Subject: Remote controlled tracked carrier for our rigs, 60 a year

We build soil drills, small piling rigs and conveyors, and need a driverless carrier to put them on. It is a tracked base that an operator steers while walking up to 30 m away. We expect to take 60 a year and want to pay no more than €45,000 each.

It carries 4,800 kg of equipment. Our bases bolt down with eight M16 bolts in four pairs. The pairs stand 740 mm apart across and 400 mm apart lengthwise, with 70 mm lengthwise between the bolts of a pair. Above the tracks, 1.2 m of the machine's length must be free for the rig, measured from one end.

With the full load it must climb a 60% slope and turn on the spot. On the flat it should reach 3 km/h. Mean ground pressure must stay under 50 kPa, and it must not mark asphalt. Damage to the running surface has to be put right on site with hand tools.

Our rigs are hydraulic. While the carrier stands, they need four remotely controlled oil supplies of 50 L/min at 200 bar, used one at a time. Electrics are 12 V, as on our other machines. It must work an eight-hour shift without mains or refuelling.

For gates, cellars and our trailer, keep it within 3.9 m long, 1.85 m wide and 1.8 m high. It may weigh 2.7 t ready to run, without equipment.

It lives outdoors in mud and rain, from -15 to 40 °C, and is pressure washed. If control is lost it must stop by itself, with a stop function to category 3 of ISO 13849-1.

---

## What 7.2 tonnes asks of two tracks

I allow 2,200 kg for the dry machine and 170 kg for its fluids. With 4,800 kg of equipment that makes about 7,170 kg, or 70 kN.

A 60% slope is 31 degrees, so the machine needs 70 × 0.515 = 36 kN, plus about 3 kN of rolling resistance. At a sprocket radius of 0.2 m that is about 4,000 N m per track.

Turning on the spot is harder. With 2.44 m of track on the ground, a gauge of 1.25 m and friction of 0.7, each chain pulls 70 × 0.7 × 2.44 / (4 × 1.25) = 24 kN. Rolling adds about 2 kN, which gives 5,200 N m. This case sizes drives and chain tension. For the rollers I take one whole side of the machine standing on one rail of one roller, 35 kN.

## Power at one end, rig at the other

An engine between the tracks would keep the machine short. It is about 650 mm high from sump to oil filler, though, and would lift the rig above it. I put the power pack over one end and leave the other open. The rig then stands on four tapped pads only 365 mm above the floor. Drive hoses rise toward the valves behind the rig and leave about 1.35 m free above the tracks.

A battery would be quieter. A shift at an average of 12 kW needs 96 kWh, which is about 640 kg of cells and, at €250 per kWh, €24,000. That is over half the price, so the carrier gets a 37 kW diesel. At full power it burns 37 × 0.25 / 0.84 = 11 L/h, and a 90 litre tank covers eight hours.

In a cellar its exhaust can poison the operator, so a hose has to lead the gas outdoors. A plain tailpipe that ends 12 mm outside the vents would give that hose no hold. This one stands out 60 mm and has a rolled bead of 59 mm near its end. A steel hose with a slotted end of 60 mm bore goes over the bead and is clamped behind it. The manual forbids running the engine in a cellar without the hose, and calls for a helper who keeps it off the tracks. Before the carrier is released for cellars, the longest hose that the engine's back pressure allows is to be tested.

## Steel chain with rubber feet

An endless rubber belt spares asphalt, but one bad cut means replacing the whole belt. Bare steel shoes last and mark the road. I choose a bought steel chain of 47 links at 130 mm pitch, with a rubber pad on each link held by two M12 nuts. A torn pad comes off alone.

At 400 mm wide the pads give 70 kN / (2 × 2.44 × 0.4 m²) = 36 kPa. At 300 mm it would be 48 kPa, with nothing left for an off-centre rig. Each pad is pressed over a 15 mm core of 450 HB wear steel, because the load can come up under one side of the tread only.

## Turning force at the sprocket

A slow motor straight on the sprocket would need 5,200 × 2π / 22 MPa = 1.5 litres of displacement per side, with its own brake. A bought planetary drive holds motor, brake, gear and bearings in about 67 kg. Its 48 cm³ motor gives 168 N m at 220 bar. Through 48.9 to 1, less losses, that is 7,100 N m at peak, and 5,500 N m is the continuous rating.

At 62 L/min the sprocket turns at 26 rpm, or 49 rpm on the small swash angle. One turn moves 9.5 links, 1.235 m, so the top speed is 3.6 km/h. The chain's plane lies 2 mm from the middle of the drive's outer bearing.

The sprocket is laser-cut C45, 25 mm thick, with hardened teeth. It bolts to the turning hub. The drive itself bolts to a 25 mm plate, braced by a box strut, a 12 mm gusset and the folded guard round the motor.

## Keeping the chain on

In a turn, both strands of one chain pull the idler with 2 × 26 = 52 kN. The recoil springs must not give way at that load. Two of opposite hand lie one inside the other and share it. They hold 54 kN as fitted. At 610 N/mm, 25 mm of recoil brings them to 69 kN at the stop.

A grease cylinder of 50 mm bore sets the tension. Its pressure reaches 54 kN / 1,963 mm² = 275 bar only when the springs begin to give. The chain is 6.1 m long and 2% of wear lengthens it by 122 mm, which asks about 60 mm of ram travel.

Eight rollers a side run 230 mm apart on bronze bushes in oil. Even if one bush took all 35 kN, it would see 35,000 / (40 × 63.8) = 14 MPa. Metal face seals keep mud out. The spring pack lies above the rollers, so they are turned down between the rails and clear it by about 5 mm.

## Frames cut and bent, not cast

At 60 a year, castings for the frames would carry their patterns on few machines. Laser-cut, bent and sawn S355 needs only a welding jig. Each side frame is 8 mm sheet, 250 mm wide and 233 mm high. Three cross members of 160 × 120 × 8 box join them.

If a rocking rig puts all 47 kN on one pad of the front cross member, 130 mm from its end, the moment is 47 × 0.13 × 0.87 = 5.3 kN m and the stress about 35 MPa. The idlers are ductile iron castings, because their rim, web and hub would otherwise be cut from a 340 mm blank.

The hood decides itself on price. An injection tool this large costs six figures, at least €1,600 a machine in the first year. Thermoformed PC-ABS needs only simple tools and a router. The fuel tank is rotomoulded for the same reason.

## Oil beside the engine

A flat 100 litre tank under the engine would raise it by about 100 mm, which is bad on a slope. Two tanks of 50 litres stand either side instead, joined by cross tubes, and the sump sits between them. They are 4 mm S235 and also carry engine mounts, valves and hood frames. The one breather stands on a 330 mm neck, to stay above the oil on a 60% slope.

A 51 cm³ pump gives 125 L/min at 2,600 rpm and is limited to 30 kW. Six valve sections of 65 L/min follow: two drive the tracks and four are plugged for rigs. One supply of 50 L/min at 200 bar takes 17 kW.

## Hoses, cables and the stop

Each drive has two working hoses, a drain and a speed line. All eight pass under one rubber-lined clamp, whose top stays 7 mm below the faces of the equipment pads. Cables cross the sheet walls in rubber bushes and enter the control box through glands.

A trailing control cable would end up under a track, so control is by radio. The stop has two channels, each with its own button contact, receiver relay and board relay. The board relays lie in series and are read back. Losing the signal centres the spools, closes the brakes and stops the engine.

## Building and servicing it

The chassis is welded and painted first. Spring packs, rollers, drives and sprockets follow, then chains and pads. The tank base is bolted on with twelve M12 bolts. The battery slides in through an arch in the front wall. Cooler and the complete engine with its pump drop in from above before the fuel tank and hood close the bay. In service the lid opens 80 degrees on gas springs, each tank has a cleaning cover, and the grease valve is behind a two-bolt cover.

## Check against the brief

- Payload 4,800 kg: not shown for the whole frame. The front cross member sees 35 MPa against a yield of 355; struts, side frames and their welds are to be worked out, and the whole frame is to be load tested.
- Bolt pattern: met, eight M16 at 740 × 400 mm, 70 mm apart in a pair.
- Free length 1.2 m: met, about 1.35 m.
- 60% slope: 4,000 N m against 5,500 continuous; tipping to be worked out from each rig's centre of gravity, then grip and engine lubrication to be tested with it.
- Turn on the spot: open. At an assumed friction of 0.7 the margins are thin, 5,200 against 5,500 N m and 52 against 54 kN. On grippier ground the idler will recoil, so the pads' friction must be measured before release, and stronger recoil springs, and if need be stronger drives, fitted if it is higher.
- 3 km/h: met, 3.6.
- Ground pressure: met, 36 kPa mean against 50. The rig stands forward of the tracks' middle, so the front end presses harder.
- Marking of asphalt: to be tested.
- Repair on site: met, two nuts a pad.
- Four oil supplies: four valve sections of 65 L/min, with 220 bar at the pump; 200 bar at the rig is to be tested.
- 12 V: met.
- Eight hours: met, 88 of 90 litres at constant full power, of which the pump takes 71 if always at its limit of 30 kW.
- Size: met, 3.49 × 1.65 × 1.62 m against 3.9 × 1.85 × 1.8.
- Mass: about 2.4 t with fluids, an estimate; to be weighed.
- 30 m range, cold, heat and washing: to be tested. The radio's transmitter is still to be chosen.
- Stop category 3: two channels are drawn, but the effect of each single fault, a stuck spool included, has to be worked out and then tested.
- Price: not costed; quotes for bought units and weldments must be summed against €45,000 before release. Bent sheet, bought drives and thermoformed panels serve it.

Two weak spots remain. A pad core loaded under one side sees an estimated 900 MPa against a yield of 1,200. Its fatigue at the tapped holes is still to be worked out, and may call for a thicker core. Between the tracks, the ends of the motor guards clear the ground by only 112 mm. I have to ask the buyer whether his sites need more; if so, these ends must be cut higher, and for more than about 10 mm the drive gussets reshaped too.

design.py (build123d, millimetres) builds the pieces and their assembly, and ends with product, the parts list, where each made piece names the folder of its shop programs. Its other words: bodies: what moves as one, the first standing still; joins: how the copies of a body hold; joints: a tree, each at 0 in the pose drawn; stops: copies that meet at the end of a range; loops: pins that close a linkage; couples: gears, screws, belts and cables; rolls: how it runs on the floor; springs: their two ends; cables: drawn only; order: each copy with the way it comes from, and how far; show: about six seconds of the product at work; along: threaded on before the wire is fixed; carries: the load of its use; yearly: how many are made in a year; spec: the ratings, loads, sizes and flows of such a product; drives: what moves each axis; tools: tool points with their payload. Part 1 of 5:

FILE: design.py
"""Remote controlled tracked carrier: two crawler units under a diesel-hydraulic power pack.

X runs toward the engine end, Y across, Z up. The near side is -Y.
"""

import math
from collections import defaultdict
from functools import cache

from build123d import *


NEAR, FAR = -1, 1
SIDES = (NEAR, FAR)
SIDE_NAME = {NEAR: "near", FAR: "far"}
CLEAR = {3: 3.4, 4: 4.5, 6: 6.6, 8: 9, 10: 11, 12: 13.5, 14: 15.5, 16: 17.5}  # clearance holes, ISO 273 medium
COARSE = {3: 0.5, 4: 0.7, 6: 1, 8: 1.25, 10: 1.5, 12: 1.75, 14: 2, 16: 2, 20: 2.5}  # thread pitches, ISO 261

# ---------------------------------------------------------------- track chain and pads
TRACK_Y = 625  # half the gauge
PITCH, LINKS, TEETH = 130, 47, 19  # every second gap of the sprocket takes a bush
PITCH_R = PITCH / 2 / math.sin(2 * math.pi / TEETH)
PIN_Z = 60  # pins of the ground run, over the floor
AXLE_Z = PIN_Z + PITCH_R
SPROCKET_X, FIRST_PIN = 16, 113  # the first pin of the upper run lies this far behind the sprocket's axis
RAIL, LINK_BASE = 30, 22  # running face and pad seat of a link, from its pins
LINK_IN, LINK_OUT = 19, 53
BUSH_D, PIN_D = 32, 20
LINK_WINDOW = (54, -17, 10)  # length, and its two edges from the pins
STUD_Y, STUD_L = 36, 40
PAD_L, PAD_W = 124, 400
PAD_IN, PAD_BASE = 19, 42  # inner face and tread floor of a pad, from the pins
CORE_L, CORE_W, CORE_T = 100, 340, 15  # wear plate inside the rubber: 35 kN under one side of the tread bend it with 900 MPa, and it yields at 1,200

# ---------------------------------------------------------------- side frames
CHANNEL_X, CHANNEL_TOP_END = (325, 2519), 2460
CHANNEL_Z = (112, 345)
CHANNEL_HALF, CHANNEL_T, CHANNEL_R = 125, 8, 12
CHANNEL_IN, CEILING = CHANNEL_HALF - CHANNEL_T, CHANNEL_Z[1] - CHANNEL_T
IDLER_SLOT = (2190, 62)  # where it begins, half width
WEB_XS = (331, 795, 1255)  # stiffeners at the front end and between the rollers
ROLLER_XS, ROLLER_Z = [450 + 230 * k for k in range(8)], 146
ACCESS_AT, ACCESS_COVER, ACCESS_HOLE, ACCESS_BOLT = (1558, 272), (268, 88), (170, 56), 110
DATA_AT, DATA_SIZE, DATA_RIVET = (675, 280), (160, 66), 68
FRAME_DROPS = [((2211, 311), (2160, 273), 17), ((2280, 253), (2231, 213), 15), ((2360, 208), (2325, 181), 12)]  # openings beside the idler: tip, centre and radius of the head
SKID_X, SKID_TOP, SKID_FOOT, SKID_HALF, SKID_T = 1222, 160, 410, 57, 8
SKID_Z = AXLE_Z + PITCH_R - RAIL - 0.2
STRIP_X, STRIP_Y, STRIP_SECTION = (2040, 2445), 85, (40, 12)
GUIDE_X, GUIDE, GUIDE_PLAY = (2230, 2515), 25, 0.5  # bars in which the idler slides

# ---------------------------------------------------------------- rollers and idlers
ROLLER_R = ROLLER_Z - PIN_Z - RAIL
ROLLER_FLANGE_R, ROLLER_FLANGE, ROLLER_HALF = 70, (LINK_OUT + 3, LINK_OUT + 7), 70  # a flange stands outside each rail; its inner face at the tread and at its rim
WAIST_DEPTH = 3  # between the rails a roller is turned down, and the recoil spring lies over this waist
WAIST_R = ROLLER_R - WAIST_DEPTH
IDLER_R = round(PITCH_R * math.cos(2 * math.pi / TEETH) - RAIL, 1)
IDLER_FLANGE_R, IDLER_RIM_R, IDLER_HALF = 170, 140, 52
IDLER_HUB_R, IDLER_HUB_HALF, IDLER_WEB = 68, 62, 24
IDLER_HOLES = (6, 50, 104)  # count, diameter, radius
ROLLER_JOURNAL, IDLER_JOURNAL = 40, 50  # bronze bushes in oil bear 13 MPa with 35 kN on one rail of a roller, and 15 MPa with 71 kN and a side load on the idler
WHEEL_BUSH_WALL, WHEEL_BUSH_FLANGE, WHEEL_BUSH_L = 5, 8.5, 42  # wall and flange count from the journal, as do the sizes of seal and collar
SEAL_INSIDE, SEAL_FACE, SEAL_HOUSING, COLLAR_RIM = 9, 16.5, 20, 26
SEAL_DEPTH, SEAL_GAP = 10, 2  # one ring of a metal face seal lies in the wheel and one in the collar, with this gap between the two housings
SHAFT_STEP, PRESS_GRIP, RUNNING_PLAY, END_PLAY = 6, 0.05, 0.1, 0.2  # the collars are pressed on the thinner ends, with sealant
OIL_PLUG, OIL_PLUG_PITCH, OIL_PLUG_L, OIL_ROOM = 14, 1.5, 10, (70, 16)  # plug DIN 906; diameter and half width of a roller's oil chamber
SHIM_D, SHIM_T = 60, 1.5  # a roller is 3 narrower than its channel, and shims of 0.5 to 3 are picked to suit the welded width
END_WASHER = (50, 6)
END_THREAD, END_THREAD_DEPTH = 16, 38

# ---------------------------------------------------------------- tensioner
SPRING_Z = AXLE_Z + 9
ADJUST, WEAR, RECOIL = 60, 60, 25  # from its place in a new chain the ram goes back to take the chain off, and out to take up 2% of wear; travel on the spring
BULKHEAD_X, BULKHEAD_T, BULKHEAD_BOTTOM = 1550, 25, 205
PISTON_L, PISTON_GROOVE = 30, (40, 8, 16)  # for a u-cup 40 x 50 x 7: diameter, and its two walls from the piston's face
GLAND_T, GLAND_SPIGOT = 12, 10  # the gland guides the rod, and stops the piston at the end of its travel
WIPER_D, WIPER_SEAT, WIPER_H = 50, 5, 8  # rod wiper 40 x 50 x 5/8, pressed into the gland's face
CYLINDER_D, CYLINDER_BORE, CYLINDER_BASE = 80, 50, 20  # 270 bar at the springs' preload, 350 at the end of the recoil
CYLINDER_L = CYLINDER_BASE + ADJUST + PISTON_L + WEAR + GLAND_SPIGOT
CYLINDER_TAIL, CYLINDER_SCREW_R = (30, 30), 32.5
RAM_X, RAM_L, RAM_ROD_D, RAM_NECK_D = BULKHEAD_X + CYLINDER_BASE + ADJUST, 450, 40, 30
SEAT_X, SEAT_D, SEAT_T, SEAT_STEP, SEAT_SPIGOT_L = 1813, 126, 16, 6, 15  # the step centres the outer spring, and the spigot on it the inner one
# Two preset springs of opposite hand, one inside the other, give 610 N/mm: 54 kN as fitted, against 52 in a turn on the spot with the full load, and 69 kN at the stop (760 and 825 MPa).
SPRING_D, SPRING_WIRE, SPRING_COILS, SPRING_L, SPRING_FREE = 130, 26, 9, 360, 445
INNER_D, INNER_WIRE, INNER_COILS, INNER_L, INNER_FREE = 75, 15, 16, SPRING_L - 2 * SEAT_STEP, 445
YOKE_X, YOKE_T, YOKE_BOTTOM = SEAT_X + 2 * SEAT_T + SPRING_L, 25, 200
STOP_TUBE_D, STOP_TUBE_SOCKET, TIE_BOLT, TIE_DEPTH, TIE_WASHER = 42, 15, 20, 46, (50, 10)  # the pack is closed in a press, and one bolt holds it shut
BLOCK_X, BLOCK_H, BLOCK_Y = (YOKE_X + YOKE_T, 2505), 70, (80, 115)
BLOCK_MID, BLOCK_SCREW_Z = sum(BLOCK_Y) / 2, 18

# ---------------------------------------------------------------- travel drives; sizes along the axle count outward from the chain's middle
SPROCKET_T, SPROCKET_TIP_R = 25, 208
HUB_SPIGOT, HUB_CIRCLE, MOTOR_SPIGOT, MOTOR_CIRCLE, DRIVE_SCREWS = 220, 256, 190, 226, 9
DRIVE_PLATE_T, DRIVE_FLANGE_T, HUB_FACE = 25, 25, 135
RING_GEAR, SUN_1, SUN_2 = 170, 20, 40  # pitch diameters
CARRIER_RATIO = -RING_GEAR / SUN_2
DRIVE_RATIO = 1 - (1 + RING_GEAR / SUN_1) * (1 + RING_GEAR / SUN_2)
HUB_BEARING, HUB_BEARING_AT = (140, 176, 24), (-52, -2)
MOTOR_END, MOTOR_TAIL_X = -380, 78
MOTOR_PORTS = {"A": (32, -400, 22), "B": (-32, -400, 22), "drain": (0, -400, 14), "speed": (0, -430, 10)}  # across, along, hose
GUARD = [(-160, 190), (-160, 322), (-78, 408), (85, 408), (330, 332)]
GUARD_T, GUARD_L, GUARD_FRAME_T, GUARD_LID_T = 5, 320, 8, 3
GUARD_BOLTS = [(-85, 376), (205, 352), (-118, 172), (270, 205)]

# ---------------------------------------------------------------- centre frame
CROSS_XS, CROSS_Z, CROSS_SECTION = (820, 1520, 2250), 265, (160, 120, 8, 16)  # box: width, height, wall, corner
CROSS_TOP, CROSS_HALF = CROSS_Z + CROSS_SECTION[1] / 2, TRACK_Y - CHANNEL_HALF
DECK_Z, BEAM_X, BEAM_Y, BEAM_T = 545, (1400, 3090), (317, 385), 8
BEAM_TAPER = (2460, 500)  # where the underside starts to rise, and its height at the tip
HOSE_CLAMP_Y, HOSE_CLAMP_HALF, HOSE_CLAMP_H = -150, 112, 30  # its top stays 7 under the equipment pads
HOSE_INSERT, HOSE_LANES = (179, 16, 20), {"A": 74, "B": 48, "drain": 26, "speed": 9}  # length, height and thickness of a rubber half; the hoses from its middle
STRUT_X = (150, CROSS_XS[0] - CROSS_SECTION[0] / 2)  # a box section braces each drive plate on the first cross member
STRUT_Y = CROSS_HALF - DRIVE_PLATE_T - CROSS_SECTION[0] / 2
DRIVE_GUSSET, DRIVE_GUSSET_X, DRIVE_GUSSET_TILT = (335, 130, 12), 350, 14  # length, width, thickness; from the strut's underside it slopes down under the motor's screws
EQUIPMENT_XS, EQUIPMENT_Y = (420, CROSS_XS[0]), 370  # four pads take the customer's equipment; they lie 20 inside the tracks
EQUIPMENT_PAD, EQUIPMENT_HOLE_X = (120, 70, 40), 35  # two M16 in each

# ---------------------------------------------------------------- oil tank base
BASE_X, BASE_T, BASE_HALF, FOOT_HALF = (1402, 2960), 8, 370, 383
FLOOR_Z = DECK_Z + BASE_T
FOOT_XS, FOOT_SPAN, FOOT_Y = [1533 + 492 * k for k in range(3)], 210, 358
FOOT_BOLT_XS = [x + s * FOOT_SPAN / 2 for x in FOOT_XS for s in (-1, 1)]
GUSSET_XS = [x + s * 60 for x in FOOT_XS for s in (-1, 1)]
TANK_Y, TANK_TOP, TANK_T, TANK_R = (170, 330), 776, 4, 5  # two tanks of 50 litres with the engine's well between them
TANK_END_XS = (1410, 2910)
BALANCE_XS, BALANCE_Z, BALANCE_SECTION = (1790, 1950), 602, (100, 80, 4, 8)  # tubes that join the tanks
BALANCE_TOP = BALANCE_Z + BALANCE_SECTION[1] / 2
DUCT_AT, DUCT_SECTION = (2850, 662), (100, 200, 4, 8)  # joins the tanks above and below the oil: it vents the near one, and leads returning oil through it
BOSS_D, BOSS_H, PORT, PORT_PITCH = 55, 20, 33, 2  # ports M33 x 2, ISO 6149
PORT_SEAT = (35.4, 3.1, 15)  # the O-ring's seat, ISO 6149-1: diameter, depth, angle
FILLER_X, FILTER_X, PLUG_X, PORT_Y = 1950, 2700, 2700, 245  # each tank has a drain plug, the far one the filler and the return filter
FILLER_L = 330  # the only breather stands on this neck, 75 over the oil on a slope of 60% in any direction
DROP_PIPE_L = 172  # the return ends 115 under the oil's level
HATCH_AT = {NEAR: (1580, 662), FAR: (2270, 662)}  # cleaning covers: in the near tank's inner wall, and in the far tank's outer wall
HATCH_D, HATCH_BORE, HATCH_CIRCLE, HATCH_BOLTS = 190, 130, 160, 12
HATCH_RING_T, HATCH_GASKET_T, HATCH_GAP, HATCH_T = 15, 2, 1.6, 5  # the gasket is drawn free, and squeezed to the gap
SIGHT_AT = (2025, 715)  # oil level, on the far tank
STUB_D, STUB_BORE, STUB_L = 50, 44, 40  # tube of suction stub, filler neck and drop pipe; the oil passes it at 1.4 m/s
MOUNT_XS, MOUNT_Y, MOUNT_PAD_T, MOUNT_D, MOUNT_H = (2160, 2500), 235, 20, 75, 40  # engine mounts
SIDE_PAD, SIDE_PAD_T = ((1405, 1630), (606, 755)), 15
SIDE_PAD_SCREWS = [(1602, 733), (1602, 626), (1432, 642)]
DRAIN_HOLE, DRAIN_WEB_HOLE, DRAIN_D = (1676, -352), (1676, 460), 24  # way of the valve's drain hose, through rubber bushes

# ---------------------------------------------------------------- hood frame and panels
FRAME_Y, FRAME_T = 324, 8  # outer face of the hood frames, on which all panels lie
FRAME_IN = FRAME_Y - FRAME_T
FRAME_X, FRAME_LOW = (1442, 3020), 958
HOOD_X, HOOD_Z = 1792, (938, 1373)
FIREWALL_T, COOLER_WALL_T = 8, 4
COOLER_WALL_TOP = [(FRAME_IN, 1378), (FRAME_IN - 2, 1402), (305, 1422), (299, 1440), (213, 1448), (184, 1461), (80, 1466)]  # half its upper edge, 8 under the lid
WALL_SEAL = (10, 10, 8)  # width, height of the bulb as free, depth of the clip
VENT_Z, VENT_T = (778, 934), 2
SHORT_VENT_X, LONG_VENT_X = (1442, 1766), (1771, 2936)
VENT_HOLE, VENT_PITCH, VENT_TOP_ROW = (24, 19), (37, 29.5), 912
SHORT_FIELD, LONG_FIELDS, SMALL_FIELD = (1495, 7), ((1859, 11), (2499, 11)), (2329, 3)  # first column, columns
DROPS = [((0, 0), (39, -27), 11), ((-41, -37), (-2, -64), 11), ((-83, -63), (-51, -88), 9)]  # tip, centre and radius of the head
DROP_RIM, SHORT_DROPS, LONG_DROPS = 5, [(1649, 919)], [(1976, 919), (2126, 892), (2617, 919), (2763, 892)]
EXHAUST_AT, EXHAUST_HOLE, EXHAUST_D = (2770, 881), 84, 55
VENT_BOLT_Z, SHORT_VENT_BOLTS, LONG_VENT_BOLTS = 822, (1462, 1708), (1846, 2238, 2506, 2853)
LUG_X = LONG_VENT_BOLTS[1]
TAIL_X, TAIL_Z, TAIL_T = 2928, (FLOOR_Z + 2, 928), 2
TAIL_CORNER, TAIL_APEX, TAIL_RADII = 3188, 3255, (100, 400)
TAIL_FRAME_BOLTS, TAIL_TANK_BOLTS = [(2954, 904), (3079, 904)], [(2944, 730), (2944, 584)]
TAIL_STAY_Y, TAIL_STAY_ZS, STAY_T = 120, (616, 904), 4
SKIN = 4  # wall of the thermoformed hood pieces
SKIN_Y = FRAME_Y + SKIN
PILLAR = [(3052, 1336), (3076, 1245), (3091, 1130), (3096, 964)]  # rear edge of a hood side
WINDOW = [(2264, 1341, 22), (2966, 1341, 22), (3012, 1160, 500), (3012, 968, 28), (2700, 968, 28), (2677, 1117, 22), (2309, 1117, 22)]
OPENING = [(2281, 1327, 8), (2595, 1327, 8), (2629, 1293, 15), (2663, 1327, 8), (2905, 1327, 8), (2970, 1268, 30), (2998, 1158, 200), (2998, 1035, 8), (2945, 982, 8), (2712, 982, 14),
           (2689, 1131, 36), (2320, 1131, 8)]  # in hood side and frame, under the screen, whose screws clamp the side to the frame
SCREEN_T, SCREEN_SCREWS = 1.5, [(2629, 1319), (2940, 1316), (2980, 992)]
SCOOP, SCOOP_DEPTH = [(2032, 870), (2505, 870), (2455, 1082), (2090, 1082)], 48
HOOD_BOLTS, HOOD_SPARE_HOLES, NOSE_BOLT = [(2025, 1300), (1947, 1235), (1947, 1083), (2524, 953)], [(1947, 1300), (2779, 953)], (3054, 953)
NOSE_X, NOSE_TIP, NOSE_R, NOSE_CORNER_R, NOSE_CROWN_Z, NOSE_DRAFT = 3024, 3240, 1000, 96, 1060, 1.3
NOSE_HALF = FRAME_Y - 2.5  # at the corners; the draft brings it out to the hood sides
NOSE_PIVOT, NOSE_CORNER_Y = Vector(NOSE_TIP - NOSE_R, 0, NOSE_CROWN_Z), NOSE_HALF - NOSE_CORNER_R
NOSE_CORNER_X = math.sqrt((NOSE_R - NOSE_CORNER_R) ** 2 - NOSE_CORNER_Y**2)  # centre of a corner, from the pivot
NOSE_STAY_W, NOSE_STAY_T, NOSE_STAY_FOOT, NOSE_STAY_BEND = 30, 6, 762, 46  # four straps on the hood frames take the screws of the corner trims, and carry the nose
GRILLE_T, GRILLE_Z, GRILLE_HALF = 3, (965, 1335), 288
NOSE_OPENING, NOSE_OPENING_Z, NOSE_EAR = (500, 344), 1150, (55, 36)  # width, height; middle; the corners that stay for the grille's screws
GRILLE_SLOT, GRILLE_COLUMNS, GRILLE_ROWS = (116, 8), (4, 126), (31, 11)  # length, width; counts and pitches: 0.11 m2 in all
GRILLE_SCREW_ZS, GRILLE_SCREW_TURNS = (992, 1310), (12.5, 58)  # heights, and the surface's turn in plan
LID_Z, LID_TIP, LID_DRAFT, LID_EDGE_R = 1376, 3195, 3, 55
LID_CROWN, LID_RADII = (2000, 1513), (9000, 3000)  # highest point; radii along and across
LID_BULGE = (2190, 2508, 1424, 10)
INTAKE_AT, INTAKE_Z, INTAKE_HOLE = (1890, -30), 1519, 91
LATCH_AT = HOOD_BOLTS[0]  # on the near side this bolt is longer, and its tip holds the lid shut
HINGE_XS, HINGE_Y, HINGE_Z, LID_OPEN = (LATCH_AT[0], 2780), 339, 1374.5, 80  # a steel bow crosses the lid at each hinge
HINGE_SCREW = (18, 21)  # along the pin, and from it
PACKER, PACKER_T = (60, 24), 2  # spreads the load of a hinge leaf and of its stop lug on the plastic
BOW_T, BOW_Z, BOW_LEG_Y, BOW_TAB = 3, (1382, 1416), (-307, -280), (60, 30, 6)  # tab: length, height, thickness
STAY_TOP, STAY_FOOT = (107, 1400.5), (273, 1352.5)  # balls of a gas spring, as y and z

# ---------------------------------------------------------------- fuel tank
SHELF_Z, SHELF_T, SHELF_BOLT_Z, SHELF_BOLT_X = 966, 4, 946, 1480
FUEL_GAP, FUEL_PAD, FUEL_PAD_ZS = 6, (400, 20, 8), (986, 1100, 1400)  # foam pads take up the moulding's 1% at each end, one at the front and two at the firewall
STRAP_GAP, STRAP_LINER, STRAP_SLOT = 4, (30, 6), 21  # the strap is drawn down on a foam liner, and then bolted through slots
FUEL_X, FUEL_HALF, FUEL_TOP, FUEL_WALL, FUEL_EDGE_R = (FRAME_X[0] + FUEL_GAP, HOOD_X - FUEL_GAP), SKIN_Y - STRAP_GAP, 1505, 6, 55
FUEL_KNEE, FUEL_BROW = 1250, 1522  # the front leans back from this height to this x
FUEL_CAP_AT, FUEL_NECK_D, FUEL_NECK_H, FUEL_HOLE = (1630, -90), 84, 12, 50
FUEL_THREAD, FUEL_THREAD_PITCH, FUEL_THREAD_Z = 60, 4, (4, 19)  # of the cap, on a spin-welded neck
FUEL_OUTLETS, FUEL_OUTLET_HOLE = [(1752, 175), (1752, 118)], 25  # feed and return, each with a spin-welded boss and a cock, behind the battery
FUEL_BOSS_H, COCK_L, COCK_THREAD, COCK_PITCH = 12, 50, 13.157, 1.337  # G1/4, ISO 228
RAIL_X, RAIL_SECTION = 1610, (40, 30, 3, 6)  # carries the shelf under 90 litres of fuel
STRAP_X, STRAP_W, STRAP_T = 1758, 36, 3

# ---------------------------------------------------------------- valve stack
BRACKET_Y, BRACKET_T = TANK_Y[1] + SIDE_PAD_T, 8
VALVE_X, VALVE_Y, VALVE_Z = (1485, 1580), (-440, -BRACKET_Y - BRACKET_T), (668, 1130)
SECTION_ZS = [815 + 55 * k for k in range(6)]
INLET_Z, SPOOL_X, COIL_Y, PLUG_OUT, PLUG_Y = 760, 1518, -465, 78, -525
VALVE_SCREWS = [(x, z) for x in (1505, 1562) for z in (800, 1100)]
VALVE_PORT_YS, VALVE_TAIL_X, VALVE_TOP_XS, SPEED_PORT_Z = (-376, -416), 1440, (1512, 1560), 700
RELIEF_AT, GAUGE_AT = (1535, 708), (1573, 763)
VALVE_IN, VALVE_OUT, LOOM_AT = (1400, -400, 642), (1490, -400, 1212), (1372, -465)

# ---------------------------------------------------------------- engine bay
CRANK_Z, FLYWHEEL_X, FAN_Z = 850, 2110, 1080
BELL_D, BELL_CIRCLE, BELL_PILOT = 356, 333.4, 314.32  # flywheel housing SAE 5, J617
PUMP_PLATE_T, PUMP_SPIGOT_L, COUPLING_PILOT, BELL_PLAY, PILOT_PLAY = 15, 5, 215.9, 0.15, 0.04  # the plate's spigot enters the housing, and the coupling the flywheel's recess SAE 6.5, J620
PUMP_PILOT, PUMP_BOLTS, PUMP_END = 101.6, 146, 1860  # pump flange SAE B, two bolts
TURBO_AT, SILENCER_AT, SILENCER_D = (2400, -200, 1180), (2640, -225), 130
SHIELD_Y, SHIELD_Z, SHIELD_T = -303, (930, 1150), 1.5  # keeps the silencer's heat off the hood side
FORK_X, FORK_Z, FORK_T, FORK_FLANGE = (2550, 2670), 920, 3, 36  # a forked stay holds the silencer's lower end to the block: ends of its flange, top, thickness, flange
FORK_GAP, FORK_SEAM, FORK_HOLE = 6, 25, 10  # only the tips are welded to the can, so that the arms give as it grows with heat
FORK_BOLTS = [(x, FORK_Z - FORK_FLANGE + 15) for x in (FORK_X[0] + 12, FORK_X[1] - 12)]
TRAY_X, TRAY_Y, TRAY_Z, TRAY_T = (2240, 2560), -290, (1030, 1100, 1160), 3  # hides the recess in the hood side from turbine and manifold; foot, floor and rim
TRAY_BOLTS = [(x, 1050) for x in (2270, 2400, 2530)]
COOLER_X, COOLER_BOLTS = (2860, BASE_X[1]), [(y, z) for y in (-290, 290) for z in (900, 1280)]
COWL_R = 213  # 20 over the fan's tips: the mounts' snubbers let them move 9, and the weldment strays by 3
CLEANER_Z, CLEANER_BOLTS = 1330, [(y, 1220) for y in (-90, 30)]
BATTERY_X, BATTERY_SIZE, BATTERY_BOLT_Y, BATTERY_FRAME_T = 1585, (278, 175, 190), 116, 8  # case L3, EN 50342
GLOW_RELAY_AT, GLOW_RELAY_SIZE, GLOW_RELAY_EARS = (2550, 940), (50, 44, 35), (72, 3)  # on the block's far side; its ears: distance of the holes, thickness
GLOW_RELAY_POLES, GLOW_RELAY_STUD = {"feed": (-14, 11), "plugs": (14, 0), "coil": (-14, -11)}, 10  # its coil is earthed through the ears
HORN_AT, HORN_SIZE, HORN_EARS = (205, 865), (62, 68, 40), (82, 6)  # behind the front wall, as y and z
CABLE_Y, CABLE_ZS = 288, {"starter": 840, "horn": 880, "engine": 920}  # rubber bushes carry these cables through front wall and firewall
RETURN_D, CLIP_POST, CLIP_THREAD_DEPTH = 33, (16, 50), 18  # the return hose hangs in two clips on welded posts
CLIP_W, CLIP_WALL, CLIP_TAB, CLIP_REACH = 20, 3, 2, 32  # rubber-lined clip DIN 3016: band, band with lining, tab, from bolt to hose
FRAME_CLIP_AT, CLIP_SLANTS = (2253, 1235), (15, 25)  # one post stands under the shelf rail and one on the far hood frame; the hose's slant at each

# ---------------------------------------------------------------- control box on the far side
BOX_X, BOX_Z, BOX_DEPTH, BOX_T, BOX_LIP = (1402, 1702), (602, 1002), 110, 2, 24
BOX_FRONT = BRACKET_Y + BOX_DEPTH
DOOR_GAP, GASKET_T, GASKET_W, BOX_RIM = 2, 3, 12, 8  # the door stops on standoffs, with its foam squeezed by a third
DOOR_Y = BOX_FRONT + DOOR_GAP
DOOR_SCREWS = [(x, z) for x in (1440, 1664) for z in (BOX_Z[0] - 16, BOX_Z[1] + 16)]
PANEL_THREAD, PANEL_HOLE = 22, 22.3  # panel devices, IEC 60947-5-1
GLAND_THREAD, GLAND_HOLE, CLINCH_HOLE, DOOR_POST_D = 20, 20.2, 5.4, 7.1
STOP_AT, KEY_AT, LAMPS_AT = (1640, 950), (1570, 950), [(x, 950) for x in (1440, 1480, 1520)]
GLAND_Y, GLAND_ZS, ISOLATOR_Z, AERIAL_X = 400, (640, 680, 720, 760), 880, 1660
ISOLATOR_D, ISOLATOR_EARS, ISOLATOR_FLANGE_T, ISOLATOR_STUDS, ISOLATOR_DEPTH = 46, 68, 6, 28, 62  # two screws keep it from turning; its studs are M10
BOARD_AT, BOARD_SIZE, BOARD_HOLES, BOARD_T, STANDOFF_L = (1590, 830), (140, 100), (128, 88), 2, 8
TERMINALS = {"plus": (61, 26), "minus": (61, -10), "heat lamp": (44, 42), "oil lamp": (31, 42), "charge lamp": (18, 42), "key": (0, 42), "stop": (-24, 42),
             "receiver": (-30, -42), "engine": (34, -42)}  # on the board
RECEIVER_AT, RECEIVER_SIZE, RECEIVER_SCREW = (1522, 712), (110, 100, 48), 58


# ================================================================ sketching helpers
def outline(points):
    """A face through corners (x, y) or (x, y, radius)."""
    runs = []
    for before, corner, after in zip(points[-1:] + points[:-1], points, points[1:] + points[:1]):
        at, radius = Vector(corner[:2]), corner[2] if len(corner) > 2 else 0
        back, ahead = (Vector(before[:2]) - at).normalized(), (Vector(after[:2]) - at).normalized()
        half = math.radians(back.get_angle(ahead)) / 2
        reach, crest = radius / math.tan(half), radius / math.sin(half) - radius
        runs.append((at + back * reach, at + (back + ahead).normalized() * crest, at + ahead * reach) if radius else (at,))
    edges = []
    for run, following in zip(runs, runs[1:] + runs[:1]):
        if len(run) == 3:
            edges.append(Edge.make_three_point_arc(*run))
        edges.append(Edge.make_line(run[-1], following[0]))
    return Face(Wire(edges))


def beside(path, gap, closed=False):
    """The corners of a path moved to its right by gap, each with the way it turns: 1 left, -1 right, 0 at an end."""
    spots, moved = [Vector(p[:2]) for p in path], []
    for k, at in enumerate(spots):
        into = (at - spots[k - 1]).normalized() if k or closed else None
        out = (spots[(k + 1) % len(spots)] - at).normalized() if k + 1 < len(spots) or closed else into
        into = out if into is None else into
        mitre = Vector(into.Y + out.Y, -into.X - out.X) / (1 + into.dot(out))
        turn = into.cross(out).Z
        moved.append((at.X + mitre.X * gap, at.Y + mitre.Y * gap, (turn > 1e-9) - (turn < -1e-9)))
    return moved


def shrunk(points, gap):
    """A clockwise outline with rounded corners, drawn in by gap."""
    return [(x, y, max(p[2] + turn * gap, 2) if len(p) > 2 else 0) for p, (x, y, turn) in zip(points, beside(points, gap, True))]


def folded(path, thickness, radius):
    """Section of a bent sheet that lies to the right of path; a corner's third number is an inner radius of its own."""
    left, right = [], []
    for p, (x, y, turn) in zip(path, beside(path, thickness)):
        inner = (p[2] if len(p) > 2 else radius) * abs(turn)
        left.append((p[0], p[1], inner + thickness * (turn < 0)))
        right.append((x, y, inner + thickness * (turn > 0)))
    return outline(left + right[::-1])


def span(xs, ys, radius=0):
    """A rectangle between two x and two y."""
    return outline([(xs[0], ys[0], radius), (xs[1], ys[0], radius), (xs[1], ys[1], radius), (xs[0], ys[1], radius)])


def holes(diameter, points):
    """Round holes in the open sketch."""
    with Locations(*points):
        Circle(diameter / 2, mode=Mode.SUBTRACT)


def side_plane(y):
    """The plane at y whose sketch coordinates are x and z; it faces the near side."""
    return Plane.XZ.offset(-y)


def facing(at, way, x=None):
    """The place at a point with its Z along way."""
    return Plane(at, x_dir=x, z_dir=way).location


def block(xs, ys, zs, radius=0, mode=Mode.ADD):
    """A box between two x, y and z in the open part, with all edges rounded."""
    low, high = Vector(min(xs), min(ys), min(zs)), Vector(max(xs), max(ys), max(zs))
    box = Solid.make_box(*(high - low), Plane(low))
    add(box.fillet(radius, box.edges()) if radius else box, mode=mode)


def rod(start, end, diameter, mode=Mode.ADD):
    """A cylinder between two points in the open part."""
    way = Vector(end) - Vector(start)
    add(Solid.make_cylinder(diameter / 2, way.length, Plane(start, z_dir=way)), mode=mode)


def hexagon(start, end, flats, mode=Mode.ADD):
    """A hexagon between two points in the open part."""
    way = Vector(end) - Vector(start)
    corners = [(flats / math.sqrt(3) * math.cos(k * math.pi / 3), flats / math.sqrt(3) * math.sin(k * math.pi / 3)) for k in range(6)]
    add(Solid.extrude(outline(corners).moved(Plane(start, z_dir=way).location), way), mode=mode)


def elbow(start, corner, end, diameter, radius, mode=Mode.ADD):
    """A round bar with one right-angled bend, in the open part."""
    start, corner, end = Vector(start), Vector(corner), Vector(end)
    into, out = (corner - start).normalized(), (end - corner).normalized()
    rod(start, corner - into * radius, diameter, mode)
    disc = Face(Wire.make_circle(diameter / 2, Plane(corner - into * radius, z_dir=into)))
    add(Solid.revolve(disc, 90, Axis(corner + (out - into) * radius, into.cross(out))), mode=mode)
    rod(corner + out * radius, end, diameter, mode)


def turned(section):
    """The solid that a half section of (radius, z) sweeps round Z."""
    with BuildPart() as part:
        with BuildSketch(Plane.XZ):
            add(outline(section))
        revolve(axis=Axis.Z)
    return part.part


def both_ends(half):
    """A profile from the middle out to +z, with its mirror image before it."""
    return [(p[0], -p[1], *p[2:]) for p in half[::-1]] + half


def ring(count, radius, start=0):
    return [(radius * math.cos(a), radius * math.sin(a)) for a in (math.radians(start + 360 * k / count) for k in range(count))]


def drop(at, tip, head, radius, grow):
    """One drop-shaped opening, grown all round."""
    a, b = Vector(at) + Vector(tip), Vector(at) + Vector(head)
    small, large, way = 1.5 + grow, radius + grow, (b - a).normalized()
    spread = math.degrees(math.acos((small - large) / (b - a).length))
    left, right = way.rotate(Axis.Z, spread), way.rotate(Axis.Z, -spread)
    return Face(Wire([Edge.make_three_point_arc(a + left * small, a - way * small, a + right * small), Edge.make_line(a + right * small, b + right * large),
                      Edge.make_three_point_arc(b + right * large, b + way * large, b + left * large), Edge.make_line(b + left * large, a + left * small)]))


def handed(near_part, side):
    """The near piece, or its mirror image for the far side."""
    if side == NEAR:
        return near_part
    with BuildPart() as part:
        add(near_part)
        mirror(about=Plane.XZ, mode=Mode.REPLACE)
    return part.part


# ================================================================ tracks
def pin_path(centres):
    """The chain's pins as x and z, one pitch apart round two wheels so far apart; the last is the first again."""
    wrap = math.pi * PITCH_R

    def at(run):
        back, run = divmod(run % (2 * centres + 2 * wrap), centres + wrap)
        angle = max(run - centres, 0) / PITCH_R
        x, z = min(run, centres) + PITCH_R * math.sin(angle), PITCH_R * math.cos(angle)
        return (SPROCKET_X + centres - x, AXLE_Z - z) if back else (SPROCKET_X + x, AXLE_Z + z)

    run, pins = FIRST_PIN, [at(FIRST_PIN)]
    for _ in range(LINKS):
        run += PITCH
        for _ in range(8):
            run += PITCH - math.dist(at(run), pins[-1])
        pins.append(at(run))
    return pins


def wheel_centres():
    """The distance between sprocket and idler at which the chain closes."""
    centres = (LINKS - TEETH / 2) * PITCH / 2
    for _ in range(5):
        pins = pin_path(centres)
        centres += (pins[-1][0] - pins[0][0]) / 2
    return centres


IDLER_X = SPROCKET_X + wheel_centres()
PINS = pin_path(IDLER_X - SPROCKET_X)
LINK_PLACES = [Location(((a[0] + b[0]) / 2, 0, (a[1] + b[1]) / 2), (0, -math.degrees(math.atan2(b[1] - a[1], b[0] - a[0])), 0)) for a, b in zip(PINS, PINS[1:])]
SPROCKET_TURN = math.degrees(math.atan2(PINS[-3][1] - AXLE_Z, PINS[-3][0] - SPROCKET_X))  # a gap holds a bush here


def make_track_chain():
    """Offset links in pairs, each with a bush at one end and a pin at the other; Z of a link points out of the loop."""
    half, split = PITCH / 2, (LINK_IN + LINK_OUT) / 2
    with BuildPart() as link:
        for end, (y0, y1) in ((-1, (LINK_IN, split - 0.2)), (1, (split + 0.2, LINK_OUT))):
            with BuildSketch(side_plane(y1)):
                add(outline([(0, -RAIL), (end * (half + 4), -RAIL), (end * half, 0), (end * 46, LINK_BASE), (0, LINK_BASE)]))
                with Locations((end * half, 0)):
                    Circle(LINK_BASE - 0.5)
            extrude(amount=y1 - y0)
        block((-33, 33), (LINK_IN, LINK_OUT), (-RAIL, LINK_BASE))
        block((-LINK_WINDOW[0] / 2, LINK_WINDOW[0] / 2), (0, 60), LINK_WINDOW[1:], mode=Mode.SUBTRACT)
        rod((0, STUD_Y, 0), (0, STUD_Y, LINK_BASE), 12.5, Mode.SUBTRACT)
        mirror(about=Plane.XZ)
        rod((-half, -LINK_IN, 0), (-half, LINK_IN, 0), BUSH_D)
        rod((-half, -split, 0), (-half, split, 0), PIN_D + 0.3, Mode.SUBTRACT)
        rod((half, -LINK_OUT - 3, 0), (half, LINK_OUT + 3, 0), PIN_D)
    return Part(Compound([link.part.solid().moved(place) for place in LINK_PLACES]).wrapped)


def make_pad_core():
    with BuildPart() as part:
        with BuildSketch(Plane.XY.offset(LINK_BASE)):
            RectangleRounded(CORE_L, CORE_W, 12)
            holes(12, [(0, -STUD_Y), (0, STUD_Y)])
        extrude(amount=CORE_T)
    return part.part


@cache
def pad_body():
    """The outside of a track pad: a slab with thin ends, and two tread blocks that together form a T."""
    length, width, seat = PAD_L / 2, PAD_W / 2, LINK_OUT + 3
    with BuildPart() as part:
        with BuildSketch(Plane.YZ):
            add(outline([(0, LINK_BASE), (seat, LINK_BASE), (seat + 2, PAD_IN), (CORE_W / 2 + 2, PAD_IN), (width, PAD_IN + 9), (width - 3, PAD_BASE), (0, PAD_BASE)]))
        extrude(amount=length, both=True)
        with BuildSketch(Plane.XY.offset(PAD_BASE)):
            add(outline([(2 - length, 9), (length - 4, 9), (length - 4, 48), (2, 74, 60), (-6, width - 8), (2 - length, width - 8)]))
        with BuildSketch(Plane.XY.offset(PIN_Z)):
            add(outline([(7 - length, 14), (length - 9, 14), (length - 9, 43), (-3, 69, 60), (-12, width - 34), (7 - length, width - 34)]))
        loft(ruled=True)
        for z, inset in ((PAD_IN, 0), (PAD_IN - 8, 8)):  # the boss beside the link
            with BuildSketch(Plane.XY.offset(z)):
                add(span((inset - 44, 44 - inset), (seat + 6 + inset, seat + 52 - inset)))
        loft(ruled=True)
        mirror(about=Plane.XZ)
    return part.part


def make_track_pad():
    with BuildPart() as part:
        add(pad_body())
        with BuildSketch(Plane.XY.offset(LINK_BASE)):
            RectangleRounded(CORE_L, CORE_W, 12)
        extrude(amount=CORE_T, mode=Mode.SUBTRACT)
    return part.part


# ================================================================ side frames, drawn about the chain's middle; near pieces have their outer wall at -Y
def wall_outline(top):
    """A wall of the side frame, with the holes of the rollers."""
    (front, rear), bottom, shoulder = CHANNEL_X, CHANNEL_Z[0], CEILING - CHANNEL_R - 3
    with BuildSketch() as wall:
        add(outline([(front, bottom), (2400, bottom, 150), (rear, 168), (rear, shoulder - 10), (CHANNEL_TOP_END + 20, shoulder), (CHANNEL_TOP_END, shoulder), (CHANNEL_TOP_END, top), (front, top)]))
        holes(17, [(x, ROLLER_Z) for x in ROLLER_XS])
    return wall.sketch


def side_channel(side):
    """Outer wall and top in one piece; the inner wall is welded under it, since the brake can't close so deep a U."""
    half, (bottom, top), (front, rear) = CHANNEL_HALF, CHANNEL_Z, CHANNEL_X
    with BuildPart() as part:
        with BuildSketch(Plane.YZ.offset(front)):
            add(folded([(-half, bottom), (-half, top), (half, top)], CHANNEL_T, CHANNEL_R))
        extrude(amount=rear - front)
        with BuildSketch(Plane.XZ):
            add(wall_outline(top))
        extrude(amount=half, both=True, mode=Mode.INTERSECT)
        with BuildSketch(Plane.XY.offset(CEILING)):
            add(span((IDLER_SLOT[0], rear + 50), (-IDLER_SLOT[1], IDLER_SLOT[1]), 20))
        extrude(amount=CHANNEL_T, mode=Mode.SUBTRACT)
        with BuildSketch(side_plane(-CHANNEL_IN)):
            with Locations(ACCESS_AT):
                SlotOverall(*ACCESS_HOLE)
            with Locations(*[(ACCESS_AT[0] + s * ACCESS_BOLT, ACCESS_AT[1]) for s in SIDES]):
                Circle(4)
            add([drop((0, 0), *opening, 0) for opening in FRAME_DROPS])
            if side == NEAR:
                with Locations(*[(DATA_AT[0] + s * DATA_RIVET, DATA_AT[1]) for s in SIDES]):
                    Circle(2.1)
        extrude(amount=CHANNEL_T, mode=Mode.SUBTRACT)
    return handed(part.part, side)


def make_near_side_channel():
    return side_channel(NEAR)


def make_far_side_channel():
    return side_channel(FAR)


def make_inner_wall():
    with BuildPart() as part:
        with BuildSketch(Plane.XZ):
            add(wall_outline(CEILING))
        extrude(amount=CHANNEL_T / 2, both=True)
    return part.part


def channel_filler(bottom):
    """Outline of a plate that stands across the channel."""
    return outline([(-CHANNEL_IN, bottom), (CHANNEL_IN, bottom), (CHANNEL_IN, CEILING, CHANNEL_R + 1), (-CHANNEL_IN, CEILING, CHANNEL_R + 1)])


def make_channel_web():
    with BuildPart() as part:
        with BuildSketch(Plane.YZ):
            add(channel_filler(ROLLER_Z))
        extrude(amount=CHANNEL_T / 2, both=True)
    return part.part


def make_spring_bulkhead():
    with BuildPart() as part:
        with BuildSketch(Plane.YZ.offset(BULKHEAD_X)):
            add(channel_filler(BULKHEAD_BOTTOM))
            holes(CYLINDER_TAIL[0] + 0.5, [(0, SPRING_Z)])
            holes(CLEAR[8], [(s * CYLINDER_SCREW_R, SPRING_Z) for s in SIDES])
        extrude(amount=-BULKHEAD_T)
    return part.part


def make_guide_bar():
    with BuildPart() as part:
        with BuildSketch(Plane.YZ.offset(GUIDE_X[0])):
            Rectangle(GUIDE, GUIDE)
        extrude(amount=GUIDE_X[1] - GUIDE_X[0])
    return part.part


def make_top_strip():
    with BuildPart() as part:
        with BuildSketch(Plane.YZ.offset(STRIP_X[0])):
            Rectangle(*STRIP_SECTION)
        extrude(amount=STRIP_X[1] - STRIP_X[0])
    return part.part


def skid_path(foot_z, top_z):
    return [(SKID_X - SKID_FOOT / 2, foot_z), (SKID_X - SKID_TOP / 2, top_z), (SKID_X + SKID_TOP / 2, top_z), (SKID_X + SKID_FOOT / 2, foot_z)]


def make_skid_strip():
    """The upper run slides on this."""
    with BuildPart() as part:
        with BuildSketch(Plane.XZ):
            add(folded(skid_path(CHANNEL_Z[1] + SKID_T, SKID_Z), SKID_T, 20))
        extrude(amount=SKID_HALF, both=True)
    return part.part


def make_skid_cheek():
    with BuildPart() as part:
        with BuildSketch(Plane.XZ):
            foot, left, right, heel = skid_path(CHANNEL_Z[1], SKID_Z - 3)
            add(outline([foot, (foot[0], foot[1] + 5), (*left, 25), (*right, 25), (heel[0], heel[1] + 5), heel]))
        extrude(amount=SKID_T / 2, both=True)
    return part.part


def make_access_cover():
    with BuildPart() as part:
        with BuildSketch():
            SlotOverall(*ACCESS_COVER)
            holes(CLEAR[8], [(s * ACCESS_BOLT, 0) for s in SIDES])
        extrude(amount=3)
    return part.part


def make_data_plate():
    with BuildPart() as part:
        with BuildSketch():
            Rectangle(*DATA_SIZE)
            Circle(DATA_SIZE[0] / 2, mode=Mode.INTERSECT)
            holes(4.2, [(s * DATA_RIVET, 0) for s in SIDES])
        extrude(amount=1)
    return part.part


def make_drive_plate():
    with BuildPart() as part:
        with BuildSketch(Plane.XZ):
            add(outline([(-168, 182, 30), (-168, 326, 20), (-81, 411, 20), (87, 411, 20), (400, 318), (575, 318, 15), (575, 190, 15), (390, 190, 40), (220, 112, 40), (-100, 112, 30)]))
            with Locations((SPROCKET_X, AXLE_Z)):
                holes(MOTOR_SPIGOT + 0.1, [(0, 0)])
                holes(CLEAR[14], ring(DRIVE_SCREWS, MOTOR_CIRCLE / 2))
        extrude(amount=DRIVE_PLATE_T / 2, both=True)
    return part.part


def make_motor_guard():
    with BuildPart() as part:
        with BuildSketch(Plane.XZ):
            add(folded(GUARD, GUARD_T, 8))
        extrude(amount=GUARD_L / 2, both=True)
    return part.part


def guard_end():
    front, *roof, rear = GUARD
    return outline([(*front, 20), *((*p, 8 + GUARD_T) for p in roof), rear, (rear[0], 195, 20), (200, 112, 30), (-100, 112, 30)])


def make_guard_frame():
    with BuildPart() as part:
        with BuildSketch(Plane.XZ):
            add(guard_end())
            add(outline([(-122, 210, 20), (-122, 308, 20), (-48, 390, 20), (80, 390, 20), (285, 305, 15), (285, 240, 15), (170, 132, 20), (-66, 132, 20)]), mode=Mode.SUBTRACT)
            holes(8, GUARD_BOLTS)
        extrude(amount=GUARD_FRAME_T / 2, both=True)
    return part.part


def make_guard_lid():
    with BuildPart() as part:
        with BuildSketch(Plane.XZ):
            add(guard_end())
            holes(CLEAR[8], GUARD_BOLTS)
        extrude(amount=GUARD_LID_T / 2, both=True)
    return part.part


# ================================================================ centre frame
def box_tube(section, half):
    """A box section along Y."""
    width, height, wall, corner = section
    with BuildPart() as part:
        with BuildSketch(Plane.XZ):
            RectangleRounded(width, height, corner)
            RectangleRounded(width - 2 * wall, height - 2 * wall, corner - wall, mode=Mode.SUBTRACT)
        extrude(amount=half, both=True)
    return part.part


HOSE_CLAMP_BOLT_YS = [HOSE_CLAMP_Y + s * HOSE_CLAMP_HALF for s in SIDES]


def cross_member(threads):
    top = CROSS_SECTION[1] / 2
    with BuildPart() as part:
        add(box_tube(CROSS_SECTION, CROSS_HALF))
        rod((0, 0, -top), (0, 0, 10 - top), 10, Mode.SUBTRACT)  # vent and drain
        for y in threads:
            rod((0, y, top), (0, y, top - 10), 8, Mode.SUBTRACT)
    return part.part


def make_front_cross_member():
    return cross_member(HOSE_CLAMP_BOLT_YS)


def make_cross_member():
    return cross_member([])


def make_drive_strut():
    return box_tube(CROSS_SECTION, (STRUT_X[1] - STRUT_X[0]) / 2)


def make_drive_gusset():
    """Stiffens the drive plate against the pull of the chain."""
    length, width, thickness = DRIVE_GUSSET
    with BuildPart() as part:
        with BuildSketch():
            add(outline([(0, 0), (0, width), (-length / 2, width), (-length, 15), (-length, 0)]))
        extrude(amount=thickness / 2, both=True)
    return part.part


def make_equipment_pad():
    length, width, thickness = EQUIPMENT_PAD
    with BuildPart() as part:
        with BuildSketch():
            Rectangle(length, width)
            holes(16, [(s * EQUIPMENT_HOLE_X, 0) for s in SIDES])
        extrude(amount=thickness / 2, both=True)
    return part.part


def deck_beam(side):
    (front, rear), (web, edge), (rise, tip) = BEAM_X, BEAM_Y, BEAM_TAPER
    with BuildPart() as part:
        with BuildSketch(Plane.YZ.offset(front)):
            add(folded([(-edge, DECK_Z), (-web, DECK_Z), (-web, CROSS_TOP)], BEAM_T, CHANNEL_R))
        extrude(amount=rear - front)
        with BuildSketch(Plane.XZ):
            add(outline([(front, CROSS_TOP), (rise, CROSS_TOP, 200), (rear, tip, 20), (rear, DECK_Z), (front, DECK_Z)]))
            if side == NEAR:
                holes(DRAIN_D, [DRAIN_WEB_HOLE])
        extrude(amount=edge, mode=Mode.INTERSECT)
        with BuildSketch(Plane.XY.offset(DECK_Z)):
            with Locations(*[(x, -FOOT_Y) for x in FOOT_BOLT_XS]):
                Circle(CLEAR[12] / 2)
            if side == NEAR:
                with Locations(DRAIN_HOLE):
                    Circle(DRAIN_D / 2)
        extrude(amount=-BEAM_T, mode=Mode.SUBTRACT)
    return handed(part.part, side)


def make_near_deck_beam():
    return deck_beam(NEAR)


def make_far_deck_beam():
    return deck_beam(FAR)


def make_beam_gusset():
    """Braces a deck beam on a cross member."""
    with BuildPart() as part:
        with BuildSketch(Plane.YZ):
            add(outline([(0, 0), (110, 0), (110, 15), (15, 185), (0, 185)]))
        extrude(amount=BEAM_T / 2, both=True)
    return part.part


def hat(foot_half, inner_half, height, width, thickness):
    """A strap along Y with two feet on z = 0."""
    outer, top = inner_half + thickness, height + thickness
    with BuildPart() as part:
        with BuildSketch(Plane.YZ):
            add(folded([(-foot_half, thickness), (-outer, thickness), (-outer, top), (outer, top), (outer, thickness), (foot_half, thickness)], thickness, thickness))
        extrude(amount=width / 2, both=True)
    return part.part


def make_hose_clamp():
    with BuildPart() as part:
        add(hat(HOSE_CLAMP_HALF + 12, HOSE_CLAMP_HALF - 22, HOSE_CLAMP_H, 30, 3))
        for s in SIDES:
            rod((0, s * HOSE_CLAMP_HALF, 0), (0, s * HOSE_CLAMP_HALF, 3), CLEAR[8], Mode.SUBTRACT)
    return part.part


def make_hose_insert():
    """One of the two rubber halves that grip the hoses under the clamp; drawn free."""
    length, height, thickness = HOSE_INSERT
    with BuildPart() as part:
        with BuildSketch(Plane.YZ):
            add(outline([(-length / 2, 0), (length / 2, 0), (length / 2, height, 5), (-length / 2, height, 5)]))
            for port, lane in HOSE_LANES.items():
                holes(MOTOR_PORTS[port][2], [(s * lane, 0) for s in SIDES])
        extrude(amount=thickness / 2, both=True)
    return part.part


# ================================================================ wheels, about Z; profiles are (radius, z)
def hub_profile(journal, half):
    """The bore of a wheel from its middle outward: the seat of a bush, and the housing of a seal."""
    seat, housing, floor = journal / 2 + WHEEL_BUSH_WALL, journal / 2 + SEAL_HOUSING, half - SEAL_DEPTH
    return [(seat, floor - 0.5), (seat + 0.5, floor), (housing, floor), (housing, half - 1), (housing + 1, half)]


def shaft_profile(journal, hub_half, seat_length, half):
    """A fixed shaft from its middle outward: the journal, the seat of a collar, and a thinner end."""
    run, end, shoulder = (journal - RUNNING_PLAY) / 2, (journal - SHAFT_STEP) / 2, hub_half + SEAL_GAP + SEAL_DEPTH
    seat, slip = end + PRESS_GRIP / 2, end - 0.03
    return [(run, shoulder - 0.5), (run - 0.5, shoulder), (seat, shoulder), (seat, shoulder + seat_length), (slip, shoulder + seat_length + 0.5), (slip, half - 1), (slip - 1, half)]

def bush_profiles(journal):
    """Outside and inside of a bush. Its flange stands on z = 0 and reaches through the seal to the collar, where it takes the side load."""
    bore, top = journal / 2, 2 * SEAL_DEPTH + SEAL_GAP - END_PLAY
    seat, flange = bore + WHEEL_BUSH_WALL + PRESS_GRIP / 2, bore + WHEEL_BUSH_FLANGE
    return ([(seat - 0.5, -WHEEL_BUSH_L), (seat, 2 - WHEEL_BUSH_L), (seat, 0), (flange, 0), (flange, top - 0.5), (flange - 0.5, top)],
            [(bore + 0.5, -WHEEL_BUSH_L), (bore, 0.5 - WHEEL_BUSH_L), (bore, top - 0.5), (bore + 0.5, top)])


def collar_profiles(journal, length, taper):
    """Outside and inside of an end collar, whose face toward the wheel is z = 0."""
    rim, housing, bore = journal / 2 + COLLAR_RIM, journal / 2 + SEAL_HOUSING, (journal - SHAFT_STEP) / 2
    return ([(rim - 1, 0), (rim, 1), (rim, length - taper), (rim - taper, length)],
            [(housing + 1, 0), (housing, 1), (housing, SEAL_DEPTH), (bore + 0.5, SEAL_DEPTH), (bore, SEAL_DEPTH + 0.5), (bore, length - 0.5), (bore + 0.5, length)])


ROLLER_ROOT = 3  # radius between tread and flange, and in the waist
ROLLER_OUTSIDE = both_ends([(WAIST_R, LINK_IN - WAIST_DEPTH, ROLLER_ROOT), (ROLLER_R, LINK_IN), (ROLLER_R, ROLLER_FLANGE[0], ROLLER_ROOT),
                            (ROLLER_FLANGE_R, ROLLER_FLANGE[1]), (ROLLER_FLANGE_R, ROLLER_HALF - 2), (ROLLER_FLANGE_R - 2, ROLLER_HALF)])
ROLLER_INSIDE = both_ends(hub_profile(ROLLER_JOURNAL, ROLLER_HALF))
ROLLER_SHAFT = both_ends(shaft_profile(ROLLER_JOURNAL, ROLLER_HALF, 28, CHANNEL_IN - SHIM_T - 0.5))
ROLLER_COLLAR = collar_profiles(ROLLER_JOURNAL, CHANNEL_IN - SHIM_T - ROLLER_HALF - SEAL_GAP, 16)
IDLER_TREAD = both_ends([(IDLER_FLANGE_R, LINK_IN - 8), (IDLER_R, LINK_IN - 3), (IDLER_R, IDLER_HALF - 3), (IDLER_R - 3, IDLER_HALF)])
IDLER_INSIDE = both_ends(hub_profile(IDLER_JOURNAL, IDLER_HUB_HALF))
IDLER_AXLE = both_ends(shaft_profile(IDLER_JOURNAL, IDLER_HUB_HALF, 5.5, BLOCK_Y[1] - 1))
IDLER_COLLAR = collar_profiles(IDLER_JOURNAL, BLOCK_Y[0] - IDLER_HUB_HALF - SEAL_GAP, 1)
IDLER_DISH = [(IDLER_RIM_R + 3, IDLER_HALF + 20), (IDLER_RIM_R - 2, IDLER_WEB / 2, 8), (IDLER_HUB_R + 2, IDLER_WEB / 2, 8), (IDLER_HUB_R - 3, IDLER_HALF + 20)]
OIL_WAY, OIL_THREAD_DEPTH = OIL_PLUG - OIL_PLUG_PITCH, OIL_PLUG_L + 4
OIL_OUTLET, OIL_OUTLET_Z = 5, 7  # from the bore of the idler's axle into the room between its bushes


def solid_of(outside):
    """Half section of a piece without a bore."""
    return [(0, outside[0][1]), *outside, (0, outside[-1][1])]


def hollow(outside, inside):
    """A turned piece between two profiles that run the same way."""
    return turned(outside + inside[::-1])


def make_roller_shell():
    room, half = OIL_ROOM
    with BuildPart() as part:
        add(hollow(ROLLER_OUTSIDE, ROLLER_INSIDE))
        rod((0, 0, -half), (0, 0, half), room, Mode.SUBTRACT)
        rod((WAIST_R, 0, 0), (0, 0, 0), OIL_WAY, Mode.SUBTRACT)
        rod((WAIST_R, 0, 0), (WAIST_R - OIL_THREAD_DEPTH, 0, 0), OIL_PLUG, Mode.SUBTRACT)
    return part.part


def make_roller_shaft():
    half = ROLLER_SHAFT[-1][1]
    with BuildPart() as part:
        add(turned(solid_of(ROLLER_SHAFT)))
        for s in SIDES:
            rod((0, 0, s * half), (0, 0, s * (half - END_THREAD_DEPTH)), END_THREAD, Mode.SUBTRACT)
            rod((0, 0, s * half), (0, 0, s * (half - END_THREAD_DEPTH - 6)), END_THREAD - COARSE[END_THREAD], Mode.SUBTRACT)
    return part.part


def make_roller_bush():
    return hollow(*bush_profiles(ROLLER_JOURNAL))


def make_idler_bush():
    return hollow(*bush_profiles(IDLER_JOURNAL))


def make_roller_collar():
    return hollow(*ROLLER_COLLAR)


def make_idler_collar():
    return hollow(*IDLER_COLLAR)


def face_seal_ring(journal):
    """Half a metal face seal: a lapped iron ring on its rubber toric, which lies on z = 0 and presses it on the other half."""
    inside, face, housing, top = journal / 2 + SEAL_INSIDE, journal / 2 + SEAL_FACE, journal / 2 + SEAL_HOUSING + 0.02, SEAL_DEPTH + SEAL_GAP / 2
    return turned([(inside, 2), (inside + 3, 2), (inside + 5, 0), (housing - 2, 0), (housing, 2), (housing, 5), (face, 8), (face, top), (face - 3, top), (inside, top - 1)])


def make_oil_plug():
    with BuildPart() as part:
        rod((0, 0, 0), (0, 0, -OIL_PLUG_L), OIL_PLUG)
        hexagon((0, 0, 0), (0, 0, -OIL_PLUG_L / 2), 7, Mode.SUBTRACT)
    return part.part


def make_roller_shim():
    return sleeve(END_THREAD + 1, SHIM_D, SHIM_T)


def make_end_washer():
    with BuildPart() as part:
        with BuildSketch():
            Circle(END_WASHER[0] / 2)
            holes(17, [(0, 0)])
        extrude(amount=END_WASHER[1])
    return part.part


def make_idler():
    count, diameter, radius = IDLER_HOLES
    step = (IDLER_HUB_R + IDLER_RIM_R) / 2
    with BuildPart() as part:
        add(turned([(step, -IDLER_HUB_HALF), (step, -IDLER_HALF), *IDLER_TREAD, (step, IDLER_HALF), (step, IDLER_HUB_HALF), *IDLER_INSIDE[::-1]]))
        for s in SIDES:
            add(turned([(p[0], s * p[1], *p[2:]) for p in IDLER_DISH]), mode=Mode.SUBTRACT)
        with PolarLocations(radius, count):
            Cylinder(diameter / 2, 2 * IDLER_HALF, mode=Mode.SUBTRACT)
    return part.part


def make_idler_axle():
    half = IDLER_AXLE[-1][1]
    with BuildPart() as part:
        add(turned(solid_of(IDLER_AXLE)))
        add(turned([(0, -0.3 * OIL_WAY), (OIL_WAY / 2, 0), (OIL_WAY / 2, half), (0, half)]), mode=Mode.SUBTRACT)
        rod((0, 0, half), (0, 0, half - OIL_THREAD_DEPTH), OIL_PLUG, Mode.SUBTRACT)
        rod((0, 0, OIL_OUTLET_Z), (IDLER_JOURNAL, 0, OIL_OUTLET_Z), OIL_OUTLET, Mode.SUBTRACT)
    return part.part


def sprocket_gap():
    """One gap of the sprocket on +X, from tip to tip: a seat for the bush, and flanks that open outward."""
    seat, opening = BUSH_D / 2 + 0.1, math.radians(66)
    x, y = PITCH_R - seat * math.cos(opening), seat * math.sin(opening)
    along = x * math.sin(opening) + y * math.cos(opening)
    flank = math.sqrt(along**2 + SPROCKET_TIP_R**2 - x * x - y * y) - along
    tip = (x + flank * math.sin(opening), y + flank * math.cos(opening))
    return [(tip[0], -tip[1]), (x, -y), (PITCH_R - seat, 0), (x, y), tip]


def make_sprocket():
    a, b, root, c, d = sprocket_gap()
    beyond = [(SPROCKET_TIP_R + 10, d[1]), (SPROCKET_TIP_R + 10, a[1])]
    with BuildPart() as part:
        with BuildSketch():
            Circle(SPROCKET_TIP_R)
            with PolarLocations(0, TEETH):
                add(Face(Wire([Edge.make_three_point_arc(b, root, c), *Wire.make_polygon([c, d, *beyond, a, b], close=False).edges()])), mode=Mode.SUBTRACT)
            holes(HUB_SPIGOT + 0.25, [(0, 0)])
            holes(CLEAR[14], ring(DRIVE_SCREWS, HUB_CIRCLE / 2))
        extrude(amount=SPROCKET_T / 2, both=True)
    return part.part


# ================================================================ tensioner; its round pieces have Z along the track
CYLINDER_OUTSIDE = [(CYLINDER_TAIL[0] / 2 - 1, -CYLINDER_TAIL[1]), (CYLINDER_TAIL[0] / 2, 1 - CYLINDER_TAIL[1]), (CYLINDER_TAIL[0] / 2, 0), (CYLINDER_D / 2 - 1, 0), (CYLINDER_D / 2, 1),
                    (CYLINDER_D / 2, CYLINDER_L - 1), (CYLINDER_D / 2 - 1, CYLINDER_L)]
GREASE_THREAD, GREASE_PITCH, GREASE_THREAD_L, CYLINDER_SCREW_DEPTH = 14, 1.5, 12, 22
GLAND_SCREWS = ring(4, CYLINDER_SCREW_R, 45)
PISTON_R, ROD_R, NECK_R = (CYLINDER_BORE - 0.08) / 2, (RAM_ROD_D - 0.08) / 2, (RAM_NECK_D - 0.1) / 2
RAM_SEAT_Z = SEAT_X - RAM_X
RAM_OUTSIDE = [(PISTON_R - 1, 0), (PISTON_R, 3), (PISTON_R, PISTON_L), (ROD_R, PISTON_L), (ROD_R, RAM_SEAT_Z), (NECK_R, RAM_SEAT_Z), (NECK_R, RAM_L - 1), (NECK_R - 1, RAM_L)]
